Subject: Passive CPU heat sink for our 1U server

Hello,

We build 1U rack servers with a single processor in socket SP3, and we need a passive heat sink for it: no fan of its own, cooled by the air our chassis fans push through. We expect to take 50,000 a year.

The processor gives off 180 W, unevenly, because several dies sit under one lid. To hold its top clock, the lid should stay at or below 65 °C with air entering at 35 °C. Our fans deliver 10 l/s through the heat sink if it takes no more than 250 Pa. The air runs along its length, and we will cut the shroud to fit your part, so none goes round it.

The room is 135 mm long, 90 mm wide and 28 mm high above the lid. Please keep the mass to 400 g, since it hangs on the socket during transport.

The lid is 68 x 51 mm, long side with the air. The socket frame has four M3.5 x 0.6 nuts, in one pair 65.2 mm apart and one pair 46 mm apart, with 105.5 mm between the pairs and the lid midway. The nut tops lie 4.45 mm below the lid. The socket needs 250 to 450 N in all, and that must not depend on how hard a technician tightens. The face on the lid should be flat within 0.05 mm.

Technicians carry a T20 driver. When the heat sink comes off, nothing loose may fall into the server, and the fasteners should come clear of the nuts by themselves.

We understand that you have presses and a toolroom, machining, sheet and wire work, soldering and brazing ovens, and regular suppliers for extrusions, castings, skived parts, mouldings, plating, fasteners and thermal components. Any of that is open to you.

Kind regards,
Server hardware purchasing

**Design reasoning**

**Air first**

The air sets the scale. 10 l/s takes up 12 W/K, so 180 W warms it by 15 K. The lid may stand 30 K over the inlet, which leaves little to waste between lid and fins.

An extrusion is the obvious start. At about 23 mm of fin height I would expect 1 mm fins with 2 mm gaps, so 30 fins in the full 90 mm. With 135 mm of length that is 0.19 m² at about 51 W/m²K, and the fin roots already sit about 29 K over the inlet. Grease and base then push it past 30 K. I need thinner fins, closer together.

The pressure limits how close. Laminar friction is 12 x viscosity x length x speed / gap². At 1.0 mm pitch with 0.3 mm fins the gap is 0.7 mm and friction alone takes about 510 Pa. At 1.45 mm pitch the gap is 1.15 mm, the air runs at about 8.3 m/s between the fins, and friction is about 170 Pa. Entry and exit add some 40 Pa, so I estimate about 200 Pa.

So I take 53 fins, 0.3 mm thick. Together they are 5.76 m long and 20.4 mm high, with about 0.23 m² of surface. At 88 W/m²K and a fin efficiency of 0.74 that is 15 W/K, which puts the fin roots about 21 K over the inlet.

Skiving could cut such fins from a block. But they would stand free at their tops, easily bent by the hand that lifts the sink, and the four screw seats would have to be milled out of them. I prefer fins stamped from strip and locked to each other.

Copper fins fail on mass. The aluminium ones weigh about 100 g; in copper they would be about 330 g and the sink about 550 g. The fins are aluminium 1050-H14.

**Getting heat from an uneven lid to the ends**

A solid copper base of 119 x 78.6 x 4.6 mm weighs 385 g before any fin is on it. I split the thickness instead: a 3 mm base of aluminium 5052-H32, about 54 g, over a 1.6 mm copper contact plate, about 112 g.

Three flat heat pipes lie in slots through the base. They cross the lid side by side at 15.5 mm spacing, where the hot spots are, and run out to the ends: a U each way and an S between them. They are bought 6 mm pipes, flattened to 2.8 x 7.8 mm and bent at 12 mm radius. Under an even heat load they would add little to the copper plate; I accept them for the dies' hot spots.

The copper plate floors every slot completely. Solder fills 0.1 mm above and below each pipe. With ±0.05 mm on the pipe and ±0.1 mm on the sheet, the two lines together vary from 0.05 to 0.35 mm, so no pipe stands proud, but the paste print must cover that spread.

**Four seats among the fins**

The socket's pairs are unequal, so the sink fits one way round. It also means that the fins must give way in different places. Counting inward from each side, six fins stop short at the wide pair, four at both pairs and six at the close pair; the 21 in the middle run 118 mm. A screw head floated fully toward the fins still clears them by 1.15 mm. One progressive die makes every length, with trimming punches switched in and out.

Each fin has a folded foot along its length and four short flanges on top, which set the pitch. At six points a slit nose hooks behind a tooth of the next fin. The die brings the foot's hooks in 0.35 mm low, under the teeth, lifts them into place and clinches the top flanges down, so the stack leaves the press as one block. The first fin has nothing to hook into, so it has no noses and no top flanges. All folds have an inside radius of one thickness. The strip is nickel plated beforehand, because solder does not wet bare aluminium.

**Force that ignores the driver**

Plain screws would make the force follow the torque. I use shoulder screws with coil springs under their heads. A 1 mm collar on each screw lands on its nut after 4.5 mm of travel, and from there extra torque adds nothing at the lid.

The springs are 1.2 mm wire, 7.4 mm outside, with six active coils and 18 mm free. That gives about 14.8 N/mm: 22 N at the 16.5 mm rest length and 89 N at 12 mm, so 355 N from four. The wire sees 8 x 89 x 6.2 / (π x 1.2³), about 810 MPa. They go solid at 9.6 mm, 2.4 mm further on. Half a millimetre of height error shifts the total by 30 N.

An E-clip under the base keeps each screw captive. The thread is 3.5 mm long, less than the travel, so an undone screw lifts 4.5 - 3.5 = 1 mm clear of its nut. A 4 mm thread would lift only 0.5 mm, and half a millimetre of height error would use that up. The 4.5 mm shoulder floats 0.5 mm each way in a 5.5 mm hole. At rest the heads lie 0.2 mm below the fin tops.

The short thread must also stand the driver. Less its chamfer, 3.2 mm of it holds in the nut, with at least 15 mm² in shear. I take 1.5 N·m for the technicians' torque, which pulls with about 1,500 / (0.2 x 3.5), or 2,100 N. That is about 140 MPa, where class 10.9 steel shears at about 600 MPa. The nuts are the socket's, so the torque they allow has to be confirmed.

Bending needs a look, because the S-shaped slot leaves only about 20 mm of the base's width at mid-length. With the lid pressing evenly, the moment there is 178 N x (52.75 - 17) mm, about 6,360 N·mm. The remaining aluminium alone would see about 209 MPa, which is too much. The 53 soldered fin webs, 0.3 x 19.2 mm each, would see about 7 MPa on their own. So the solder under the feet is structural as well as thermal. That is not yet shown to last: tin-bismuth creeps under a steady load, and the fin roots run at about 56 °C. The shear under the feet and the peel at the fins' ends have to be worked out against its creep strength before release, then proved on a clamped sink kept hot.

**Making it**

At 50,000 a year, press tools suit the flat parts. The base is stamped from strip with its slots and holes, and four half-sheared pegs locate the layers while the solder is molten. It is then tumbled and nickel plated. The contact plate is cut from copper strip. Springs are coiled, ground square and plated. Pipes, screws, washers and clips are bought.

Base goes on contact plate, pipes into the slots, and the fin stack on top, with two pegs in the gaps of its feet and a clamp centring it across. One reflow of tin-bismuth paste at about 170 °C joins everything; a hotter solder would raise the steam pressure in the flattened pipes. Only then is the copper face skimmed, since soldering can bow it. After washing come washers, springs and screws, then the clips from the ends, and last the printed grease.

**Against the brief**

- Room 135 x 90 x 28 mm: met, at 119 x 78.6 mm and 25.1 mm above the lid with grease.
- Mass 400 g: met, about 320 g plus a little solder.
- Lid at 65 °C: to be tested. The fin roots are at 21 K and the grease adds 1 K; with spreading I estimate 24 K on average and 26 K at the middle, so about 61 °C under an even heat load. The dies' hot spots will use some of the 4 K left.
- 250 Pa at 10 l/s: to be tested. I estimate 200 Pa, and the springs and heads standing in the air will add something.
- Clamping 250 to 450 N: met, 355 N nominal. With half a millimetre of height error and springs within 10%, it stays between about 290 and 425 N.
- Nut pattern and thread: met as given; I want it confirmed on the socket's drawing, with the torque its nuts allow, before the base tool is cut.
- Flat within 0.05 mm: to be tested on the first skimmed parts.
- T20 and nothing loose: met, by the recess and the clips.
- Screws clear of the nuts: met, by 1 mm at nominal sizes and by 1 - 0.5 = 0.5 mm with half a millimetre of height error.
- 50,000 a year: the processes suit it. That is 2.65 million fins, so the fin die is the tool to watch.

design.py (build123d, millimetres) builds the pieces and their assembly, and ends with product, the parts list, where each made piece names the folder of its shop programs. Its other words: bodies: what moves as one, the first standing still; joins: how the copies of a body hold; joints: a tree, each at 0 in the pose drawn; stops: copies that meet at the end of a range; springs: their two ends; order: each copy with the way it comes from, and how far; show: about six seconds of the product at work; set: formed after fitting; prop: only held or worked on; hosted: borne by the machine named in part_of; part_of: the larger machine; yearly: how many are made in a year; spec: the ratings, loads, sizes and flows of such a product; tools: tool points with their payload.

FILE: design.py
"""Passive 1U heat sink for a 180 W processor in socket SP3."""
import math

from build123d import *


LENGTH, WIDTH, HEIGHT = 119, 78.6, 25
BASE_T = 3
CONTACT_L, CONTACT_T, RELIEF_D = 100, 1.6, 9  # as wide as the base, a floor under all of every slot; reliefs for the clips
GREASE_T = 0.1

# Socket SP3: a wide and a close pair of nuts in its frame key the sink, and the processor lies midway between them
CHIP_X, PAIRS_APART, WIDE_SPAN, CLOSE_SPAN = -1, 105.5, 65.2, 46
WIDE_X, CLOSE_X = CHIP_X - PAIRS_APART / 2, CHIP_X + PAIRS_APART / 2
SCREWS = [(x, side * span / 2) for x, span in ((WIDE_X, WIDE_SPAN), (CLOSE_X, CLOSE_SPAN)) for side in (-1, 1)]
CHIP_L, CHIP_W, CHIP_T = 75.4, 58.5, 5  # SP3 package with the socket under it
LID_L, LID_W, LID_T, LID_R = 68, 51, 4, 3
FRAME_T, FRAME_RIM, NUT_D = 1.5, 5, 7

# Fins, listed from the front; all flanges fold toward the front
FIN_PITCH, FIN_T, FIN_R = 1.45, 0.3, 2.5
FIN_H = HEIGHT - BASE_T - CONTACT_T
FOLD = 2 * FIN_T  # outside radius of the folds
REACH = FIN_PITCH + 0.08  # a flange bears on the round of the next fin's fold
FIN_END, WIDE_SEAT, CLOSE_SEAT = 59, -47.5, 46
OUTER, SHORT, INNER, LONG = (WIDE_SEAT, FIN_END), (WIDE_SEAT, CLOSE_SEAT), (-FIN_END, CLOSE_SEAT), (-FIN_END, FIN_END)
STACK = [("End fin", 1), ("Outer fin", 5), ("Short fin", 4), ("Inner fin", 6), ("Long fin", 21), ("Inner fin", 6), ("Short fin", 4), ("Outer fin", 6)]
FINS = [name for name, count in STACK for _ in range(count)]
FIN_YS = [(i + 1 - len(FINS) / 2) * FIN_PITCH for i in range(len(FINS))]

# Zipper locks at top and foot: each slit nose lies on a ledge of the next fin and hooks behind its tooth, without play
TOP_LOCKS, FOOT_LOCKS, LOCK_W = (-39.5, -12, 12, 39.5), (-27.5, 27.5), 7.2
FOOT_GAPS, GAP_W = (-18.5, 18.5), 3
NOSE_W, NOSE_L, EYE_W, SLIT_W, NOTCH_PLAY = 2.4, 0.7, 1.2, 0.4, 0.1
LEDGE_W, TOOTH_W = 1.8, 1.1
NOTCH_W = NOSE_W + 2 * NOTCH_PLAY
LOCK_CUTS = [(NOTCH_W, NOSE_L + NOTCH_PLAY), (EYE_W, FIN_PITCH + FIN_T), (SLIT_W, FIN_PITCH + NOSE_L + FIN_T)]  # notch, eye, slit
TOOTH_STEPS = [(LEDGE_W, FOLD - FIN_T), (TOOTH_W, FOLD)]
HOOK_LIFT = FIN_T + 0.05  # a foot's hooks pass so far under the teeth on their way in

# Half-sheared pegs of the base locate the layers on the molten solder
PEG_PLAY = 0.1
PLATE_PEGS, PLATE_PEG_H = {(-45, 0): 4, (42, 0): 5}, 1  # two diameters, so that the plate fits one way round
FIN_PEGS, FIN_PEG_D, FIN_PEG_H = list(zip(FOOT_GAPS, (-34, 30))), GAP_W - 2 * PEG_PLAY, 0.5  # in the gaps of the feet

# Heat pipes, flattened to leave a line of solder above and below: a U toward each end and an S between them, mostly
PIPE_D, PIPE_BEND, SOLDER_LINE, SOLDER_GAP, PIPE_END_GAP = 6, 12, 0.1, 0.15, 1.5
PIPE_T = BASE_T - 2 * SOLDER_LINE
PIPE_W = round(PIPE_T + math.pi * (PIPE_D - PIPE_T) / 2, 1)
SLOT_W = PIPE_W + 2 * SOLDER_GAP
S_LEG_Y = 30.5
ROUTES = {"Wide heat pipe": [(-45, 19), (-13.5, 19), (-13.5, -25.5), (-45, -25.5)],
          "Middle heat pipe": [(-38, S_LEG_Y), (2, S_LEG_Y), (2, -S_LEG_Y), (42, -S_LEG_Y)],
          "Close heat pipe": [(43, 16.5), (17.5, 16.5), (17.5, -16.5), (43, -16.5)]}

# Captive spring screws
HEAD_D, HEAD_H, HEAD_EDGE, MOUTH_D, MOUTH_H = 8.2, 3.2, 0.6, 5.4, 0.4
T20_OUT, T20_IN, T20_DEPTH, T20_POINT_D, T20_POINT_H = 3.95, 2.85, 2.1, 2.6, 0.4  # ISO 10664 six-lobe recess
SHOULDER_D, HOLE_D, COLLAR_H, TRAVEL = 4.5, 5.5, 1, 4.5
THREAD_D, THREAD_PITCH, THREAD_L = 3.5, 0.6, 3.5  # M3.5 for the SP3 frame; 1 shorter than the travel, so that it lifts clear despite 0.5 of height error
CLIP_D, CLIP_T, CLIP_MOUTH, GROOVE_D, GROOVE_W = 7, 0.6, 2.7, 3.2, 0.65  # DIN 6799
WASHER_D, WASHER_BORE, WASHER_T = 8, 5, 0.5
SPRING_D, SPRING_WIRE, SPRING_COILS, SPRING_FREE, SPRING_L = 7.4, 1.2, 6, 18, 16.5  # 22 N at rest, 89 N tight at 12, solid at 9.6
GRIP = SPRING_L + WASHER_T + BASE_T
SHOULDER_L = GRIP + GROOVE_W + COLLAR_H

# Levels
LID_Z = CHIP_T + LID_T
CONTACT_Z = LID_Z + GREASE_T
BASE_Z = CONTACT_Z + CONTACT_T
PIPE_Z = BASE_Z + SOLDER_LINE
DECK_Z = BASE_Z + BASE_T
SPRING_Z = DECK_Z + WASHER_T
HEAD_Z = SPRING_Z + SPRING_L
NUT_Z = HEAD_Z - SHOULDER_L - TRAVEL

# The server's fans and shroud drive all the air through the fins: 10 l/s, which is 6.2 m/s at their face
WATTS, AIR_RISE, AIR_PA = 180, 15, 200
AIR_L_S = WATTS / (1.2 * AIR_RISE)
AIR_M_S = round(1000 * AIR_L_S / (WIDTH * FIN_H), 1)

FORWARD, STANDING = (Align.CENTER, Align.MAX), (Align.CENTER, Align.MIN)
UP, DOWN = (Align.CENTER, Align.CENTER, Align.MIN), (Align.CENTER, Align.CENTER, Align.MAX)


def along(xs, y=0):
    return Locations(*[(x, y) for x in xs])


def fold_radius(angle):
    """Outside radius of a fold that is bent only so far."""
    return (FOLD - FIN_T / 2) * 90 / angle + FIN_T / 2


def flange(middles, width, locks, gaps=(), noses=True, angle=90):
    """Flanges on a fin's lower edge: each reaches the next fin, and has a nose at every lock."""
    radius = fold_radius(angle)
    with BuildPart() as part:
        with BuildSketch():
            with along(middles):
                Rectangle(width, REACH, align=FORWARD)
            with along(locks):
                if noses:
                    Rectangle(NOSE_W, FIN_PITCH + NOSE_L, align=FORWARD)
                for cut_w, cut_l in LOCK_CUTS:
                    Rectangle(cut_w, cut_l, align=FORWARD, mode=Mode.SUBTRACT)
            if gaps:
                with along(gaps):
                    Rectangle(GAP_W, REACH, align=FORWARD, mode=Mode.SUBTRACT)
            Rectangle(LENGTH, FOLD, align=FORWARD, mode=Mode.SUBTRACT)
        extrude(amount=FIN_T)
        revolve(part.faces().group_by(Axis.Y)[-1], Axis((0, -FOLD, radius), (1, 0, 0)), angle)
    return Pos(0, -radius, FOLD) * Rot(90 - angle, 0, 0) * Pos(0, FOLD, -radius) * part.part


def fin(start, end, first=False, top_angle=90):
    """The first fin has no neighbour to hook into, and so no noses and no top flanges."""
    flanges = [flange([(start + end) / 2], end - start, FOOT_LOCKS, FOOT_GAPS, noses=not first)]
    if not first:
        flanges.append(flange(TOP_LOCKS, LOCK_W, TOP_LOCKS, angle=top_angle).mirror(Plane.XY.offset(FIN_H / 2)))
    with BuildPart() as part:
        with BuildSketch(Plane.XZ) as face:  # upright face, with a ledge and a tooth at every lock
            with Locations((start, FOLD)):
                Rectangle(end - start, FIN_H - 2 * FOLD, align=Align.MIN)
            fillet(face.vertices().group_by(Axis.Y)[-1], FIN_R)
            for step in TOOTH_STEPS:
                with along(TOP_LOCKS, FIN_H - FOLD):
                    Rectangle(*step, align=STANDING)
                with along(FOOT_LOCKS, FOLD):
                    Rectangle(*step, align=FORWARD)
        extrude(amount=FIN_T)
        add(flanges)
    return part.part


def make_end_fin():
    return fin(*OUTER, first=True)


def make_outer_fin():
    return fin(*OUTER)


def make_short_fin():
    return fin(*SHORT)


def make_inner_fin():
    return fin(*INNER)


def make_long_fin():
    return fin(*LONG)


def pipe_plan(name, width, end_gap=0):
    """A band with round ends along a pipe's route, each end drawn back by end_gap."""
    first, a, b, last = map(Vector, ROUTES[name])
    with BuildSketch() as plan:
        with BuildLine() as route:
            FilletPolyline(first + (a - first).normalized() * end_gap, a, b, last + (b - last).normalized() * end_gap, radius=PIPE_BEND)
        SlotArc(route.wire(), width)
    return plan.sketch


def make_heat_pipe(name):
    plan = pipe_plan(name, PIPE_W, PIPE_END_GAP)
    with BuildPart() as pipe:
        extrude(plan, PIPE_T, dir=(0, 0, 1))
        fillet(pipe.edges().filter_by(Plane.XY), 0.45 * PIPE_T)
    return pipe.part


def make_base():
    slots = [pipe_plan(name, SLOT_W) for name in ROUTES]
    with BuildPart() as base:
        with BuildSketch():
            Rectangle(LENGTH, WIDTH)
            add(slots, mode=Mode.SUBTRACT)
            with Locations(*SCREWS):
                Circle(HOLE_D / 2, mode=Mode.SUBTRACT)
        extrude(amount=BASE_T)
        for at, d in PLATE_PEGS.items():
            with Locations((*at, 0)):
                Cylinder(d / 2, PLATE_PEG_H, align=DOWN)
            with Locations((*at, BASE_T)):
                Cylinder(d / 2, PLATE_PEG_H, align=DOWN, mode=Mode.SUBTRACT)
        with Locations(*FIN_PEGS):
            Cylinder(FIN_PEG_D / 2, BASE_T + FIN_PEG_H, align=UP)
            Cylinder(FIN_PEG_D / 2, FIN_PEG_H, align=UP, mode=Mode.SUBTRACT)
    return base.part


def make_contact_plate():
    with BuildPart() as plate:
        with BuildSketch():
            with Locations((CHIP_X, 0)):
                Rectangle(CONTACT_L, WIDTH)
            with Locations(*SCREWS):
                Circle(RELIEF_D / 2, mode=Mode.SUBTRACT)
            for at, d in PLATE_PEGS.items():
                with Locations(at):
                    Circle(d / 2 + PEG_PLAY, mode=Mode.SUBTRACT)
        extrude(amount=CONTACT_T)
    return plate.part


def ring(outer, bore, height):
    with BuildPart() as part:
        Cylinder(outer / 2, height, align=UP)
        Hole(bore / 2)
    return part.part


def make_washer():
    return ring(WASHER_D, WASHER_BORE, WASHER_T)


def make_spring():
    return ring(SPRING_D, SPRING_D - 2 * SPRING_WIRE, SPRING_L)


def make_screw():
    """Shoulder screw; the collar under the clip's groove lands on the socket frame's nut and ends the travel."""
    with BuildPart() as screw:
        Cylinder(HEAD_D / 2, HEAD_H, align=UP)
        chamfer(screw.edges().sort_by(Axis.Z)[-1], HEAD_EDGE)
        z = 0
        for d, length in ((SHOULDER_D, GRIP), (GROOVE_D, GROOVE_W), (SHOULDER_D, COLLAR_H), (THREAD_D, THREAD_L)):
            with Locations((0, 0, z)):
                Cylinder(d / 2, length, align=DOWN)
            z -= length
        chamfer(screw.edges().sort_by(Axis.Z)[0], THREAD_PITCH / 2)
        with BuildSketch(Plane.XY.offset(HEAD_H)) as recess:
            Circle(T20_OUT / 2)
            with PolarLocations(T20_IN / 2 + T20_OUT / 6, 6):
                Circle(T20_OUT / 6, mode=Mode.SUBTRACT)
            fillet(recess.vertices(), T20_OUT / 16)
        extrude(amount=-T20_DEPTH, mode=Mode.SUBTRACT)
        with Locations((0, 0, HEAD_H)):
            Cone(MOUTH_D / 2 - MOUTH_H, MOUTH_D / 2, MOUTH_H, align=DOWN, mode=Mode.SUBTRACT)
        with Locations((0, 0, HEAD_H - T20_DEPTH)):
            Cone(0, T20_POINT_D / 2, T20_POINT_H, align=DOWN, mode=Mode.SUBTRACT)
    return screw.part


def make_clip():
    with BuildPart() as clip:
        with BuildSketch():
            Circle(CLIP_D / 2)
            Circle(GROOVE_D / 2, mode=Mode.SUBTRACT)
            Rectangle(CLIP_D, CLIP_MOUTH, align=(Align.MIN, Align.CENTER), mode=Mode.SUBTRACT)
        extrude(amount=CLIP_T)
    return clip.part


def make_thermal_grease():
    with BuildPart() as grease:
        with BuildSketch():
            RectangleRounded(LID_L, LID_W, LID_R)
        extrude(amount=GREASE_T)
    return grease.part


def make_processor():
    """The server's side: the processor in its socket, and the socket's frame with its four nuts."""
    with BuildPart() as chip:
        with BuildSketch():
            Polygon(*[SCREWS[n] for n in (0, 2, 3, 1)], align=None)
            offset(amount=FRAME_RIM)
        extrude(amount=FRAME_T)
        with Locations(*SCREWS):
            Cylinder(NUT_D / 2, NUT_Z, align=UP)
            Hole(THREAD_D / 2)
        with Locations((CHIP_X, 0)):
            Box(CHIP_L, CHIP_W, CHIP_T, align=UP)
        with BuildSketch(Plane.XY.offset(CHIP_T)):
            with Locations((CHIP_X, 0)):
                RectangleRounded(LID_L, LID_W, LID_R)
        extrude(amount=LID_T)
    return chip.part


def in_stack(name, piece):
    return [Location((0, y, DECK_Z)) * piece for kind, y in zip(FINS, FIN_YS) if kind == name]


def at_screws(z, piece):
    """A copy at each screw, with its +x toward the middle."""
    return [Location((x, y, z), 180 if x > 0 else 0) * piece for x, y in SCREWS]


if __name__ == "__main__":
    assembly = Compound(children=[
        Location((0, 0, BASE_Z)) * make_base(),  # Base-1
        Location((0, 0, CONTACT_Z)) * make_contact_plate(),  # Contact plate-1
        Location((0, 0, PIPE_Z)) * make_heat_pipe("Wide heat pipe"),  # Wide heat pipe-1
        Location((0, 0, PIPE_Z)) * make_heat_pipe("Middle heat pipe"),  # Middle heat pipe-1
        Location((0, 0, PIPE_Z)) * make_heat_pipe("Close heat pipe"),  # Close heat pipe-1
        *in_stack("End fin", make_end_fin()),  # End fin
        *in_stack("Outer fin", make_outer_fin()),  # Outer fin
        *in_stack("Short fin", make_short_fin()),  # Short fin
        *in_stack("Inner fin", make_inner_fin()),  # Inner fin
        *in_stack("Long fin", make_long_fin()),  # Long fin
        *at_screws(DECK_Z, make_washer()),  # Washer
        *at_screws(SPRING_Z, make_spring()),  # Spring
        *at_screws(HEAD_Z, make_screw()),  # Screw
        *at_screws(BASE_Z - CLIP_T, make_clip()),  # Clip
        Location((CHIP_X, 0, LID_Z)) * make_thermal_grease(),  # Thermal grease-1
        Location((0, 0, 0)) * make_processor(),  # Processor-1
    ])

FIN_COPIES = [f"{name}-{FINS[:i + 1].count(name)}" for i, name in enumerate(FINS)]
PIPES = [f"{name}-1" for name in ROUTES]
SEATS = list(enumerate(SCREWS, 1))

product = {
    "name": "Passive 1U CPU heat sink",
    "yearly": 50000,
    "part_of": "1U server",
    "pieces": {
        "Base": {"folder": "base", "material": "aluminium 5052-H32", "finish": "nickel"},
        "Contact plate": {"folder": "contact_plate", "material": "copper", "finish": "copper"},
        **{name: {"folder": name.lower().replace(" ", "_"), "material": "aluminium 1050-H14", "finish": "nickel", "set": name != FINS[0]}
           for name, _ in STACK},
        "Washer": {"bought": f"shim washer {WASHER_BORE} x {WASHER_D} x {WASHER_T}", "material": "stainless steel 304", "finish": "stainless steel"},
        "Spring": {"folder": "spring", "material": "spring steel", "finish": "nickel"},
        "Wide heat pipe": {"bought": f"heat pipe 6 x 102, sintered wick, flattened to {PIPE_T:g} +-0.05, bent to a U", "material": "copper", "finish": "nickel", "grams": 10},
        "Middle heat pipe": {"bought": f"heat pipe 6 x 135, sintered wick, flattened to {PIPE_T:g} +-0.05, bent to an S", "material": "copper", "finish": "nickel", "grams": 13},
        "Close heat pipe": {"bought": f"heat pipe 6 x 78, sintered wick, flattened to {PIPE_T:g} +-0.05, bent to a U", "material": "copper", "finish": "nickel", "grams": 8},
        "Screw": {"bought": f"captive shoulder screw M3.5 x {THREAD_L}, shoulder {SHOULDER_D} x {SHOULDER_L:.2f}, T20, class 10.9",
                  "material": "bolt steel 23MnB4", "finish": "nickel", "hosted": True,
                  "threads": [{"male": True, "d": THREAD_D, "pitch": THREAD_PITCH, "from": [0, 0, -SHOULDER_L], "to": [0, 0, -SHOULDER_L - THREAD_L]}]},
        "Clip": {"bought": "DIN6799 3.2"},
        "Thermal grease": {"bought": "thermal grease, printed pad 68 x 51 x 0.1, 5 W/mK", "material": "silicone", "finish": "grey plastic", "grams": 1},
        "Processor": {"bought": f"SP3 processor {WATTS} W in its socket", "prop": True, "finish": "nickel", "grams": 110},
    },
    "bodies": {"sink": ["Base-1"], **{f"screw {n}": [f"Screw-{n}", f"Clip-{n}"] for n, _ in SEATS}},
    "joins": [
        *[[copy, before, "crimp"] for before, copy in zip(FIN_COPIES, FIN_COPIES[1:])],  # the zipper locks
        # One reflow of tin-bismuth paste; the aluminium is nickel plated first, so that it wets
        *[[copy, "Base-1", "solder"] for copy in ["Contact plate-1", *PIPES, *FIN_COPIES]],
        *[[pipe, "Contact plate-1", "solder"] for pipe in PIPES],
        *[[copy, f"{name}-1", "solder"] for name, route in ROUTES.items() for copy, y in zip(FIN_COPIES, FIN_YS) if route[-1][1] < y < route[0][1]],
        ["Thermal grease-1", "Contact plate-1", "glue"],  # a printed paste that only clings
        ["Thermal grease-1", "Processor-1", "rests"],  # in service the four springs press it on with 355 N
        *[[f"Clip-{n}", f"Screw-{n}", "snap"] for n, _ in SEATS],
    ],
    "joints": [{"name": f"screw {n}", "type": "slide", "on": "sink", "moves": f"screw {n}", "at": [x, y, DECK_Z], "axis": [0, 0, -1],
                "range": [0, TRAVEL]} for n, (x, y) in SEATS],
    "stops": [{"joint": f"screw {n}", "at": 0, "between": [f"Clip-{n}", "Base-1"]} for n, _ in SEATS]
           + [{"joint": f"screw {n}", "at": TRAVEL, "between": [f"Screw-{n}", "Processor-1"]} for n, _ in SEATS],
    "springs": [{"copy": f"Spring-{n}", "from": ["sink", [x, y, SPRING_Z]], "to": [f"screw {n}", [x, y, HEAD_Z]]} for n, (x, y) in SEATS],
    "order": [
        {"put": ["Contact plate-1"]},
        {"put": ["Base-1"], "from": [0, 0, 1], "travel": 10},
        {"put": PIPES, "from": [0, 0, 1], "travel": 10},
        # Inside the die: each stroke pushes one fin onto the stack, hooks its foot and clinches its top flanges
        {"group": "fin stack", "steps": [{"put": FIN_COPIES[:1]}, *[{"put": [copy], "path": [[0, 0, -HOOK_LIFT], [0, 10, 0]]} for copy in FIN_COPIES[1:]]]},
        {"put": ["@fin stack"], "from": [0, 0, 1], "travel": 10},  # onto its pegs, between the reflow clamp's cheeks; then reflow, skim and wash
        *[{"put": [f"{piece}-{n}" for n, _ in SEATS], "from": [0, 0, 1], "travel": 30} for piece in ("Washer", "Spring", "Screw")],
        {"put": ["Clip-1", "Clip-2"], "from": [-1, 0, 0], "travel": 12},
        {"put": ["Clip-3", "Clip-4"], "from": [1, 0, 0], "travel": 12},
        {"put": ["Thermal grease-1"], "from": [0, 0, -1], "travel": 10},
        {"put": ["Processor-1"], "from": [0, 0, -1], "travel": 10},  # the sink is lowered onto it in the server
    ],
    "show": [*[{"move": {f"screw {n}": TRAVEL}, "seconds": 1} for n in (1, 4, 2, 3)],  # tightened crosswise
             {"move": {f"screw {n}": 0 for n, _ in SEATS}, "seconds": 2}],
    "spec": {"size": [LENGTH, WIDTH, None], "watts": WATTS,  # heat carried; it draws no power
             "mates": [["Base-1", "socket SP3"], ["Screw-1", "M3.5x0.6"]],
             "air": {"in": [-1, 0, 0], "watts": WATTS, "rise": AIR_RISE, "m_s": AIR_M_S, "l_s": AIR_L_S, "drop_pa": AIR_PA},
             "swap": {"pull": [0, 0, 1], "grip": "Base-1", "tools": True, "undo": [f"Screw-{n}" for n, _ in SEATS]}},
}
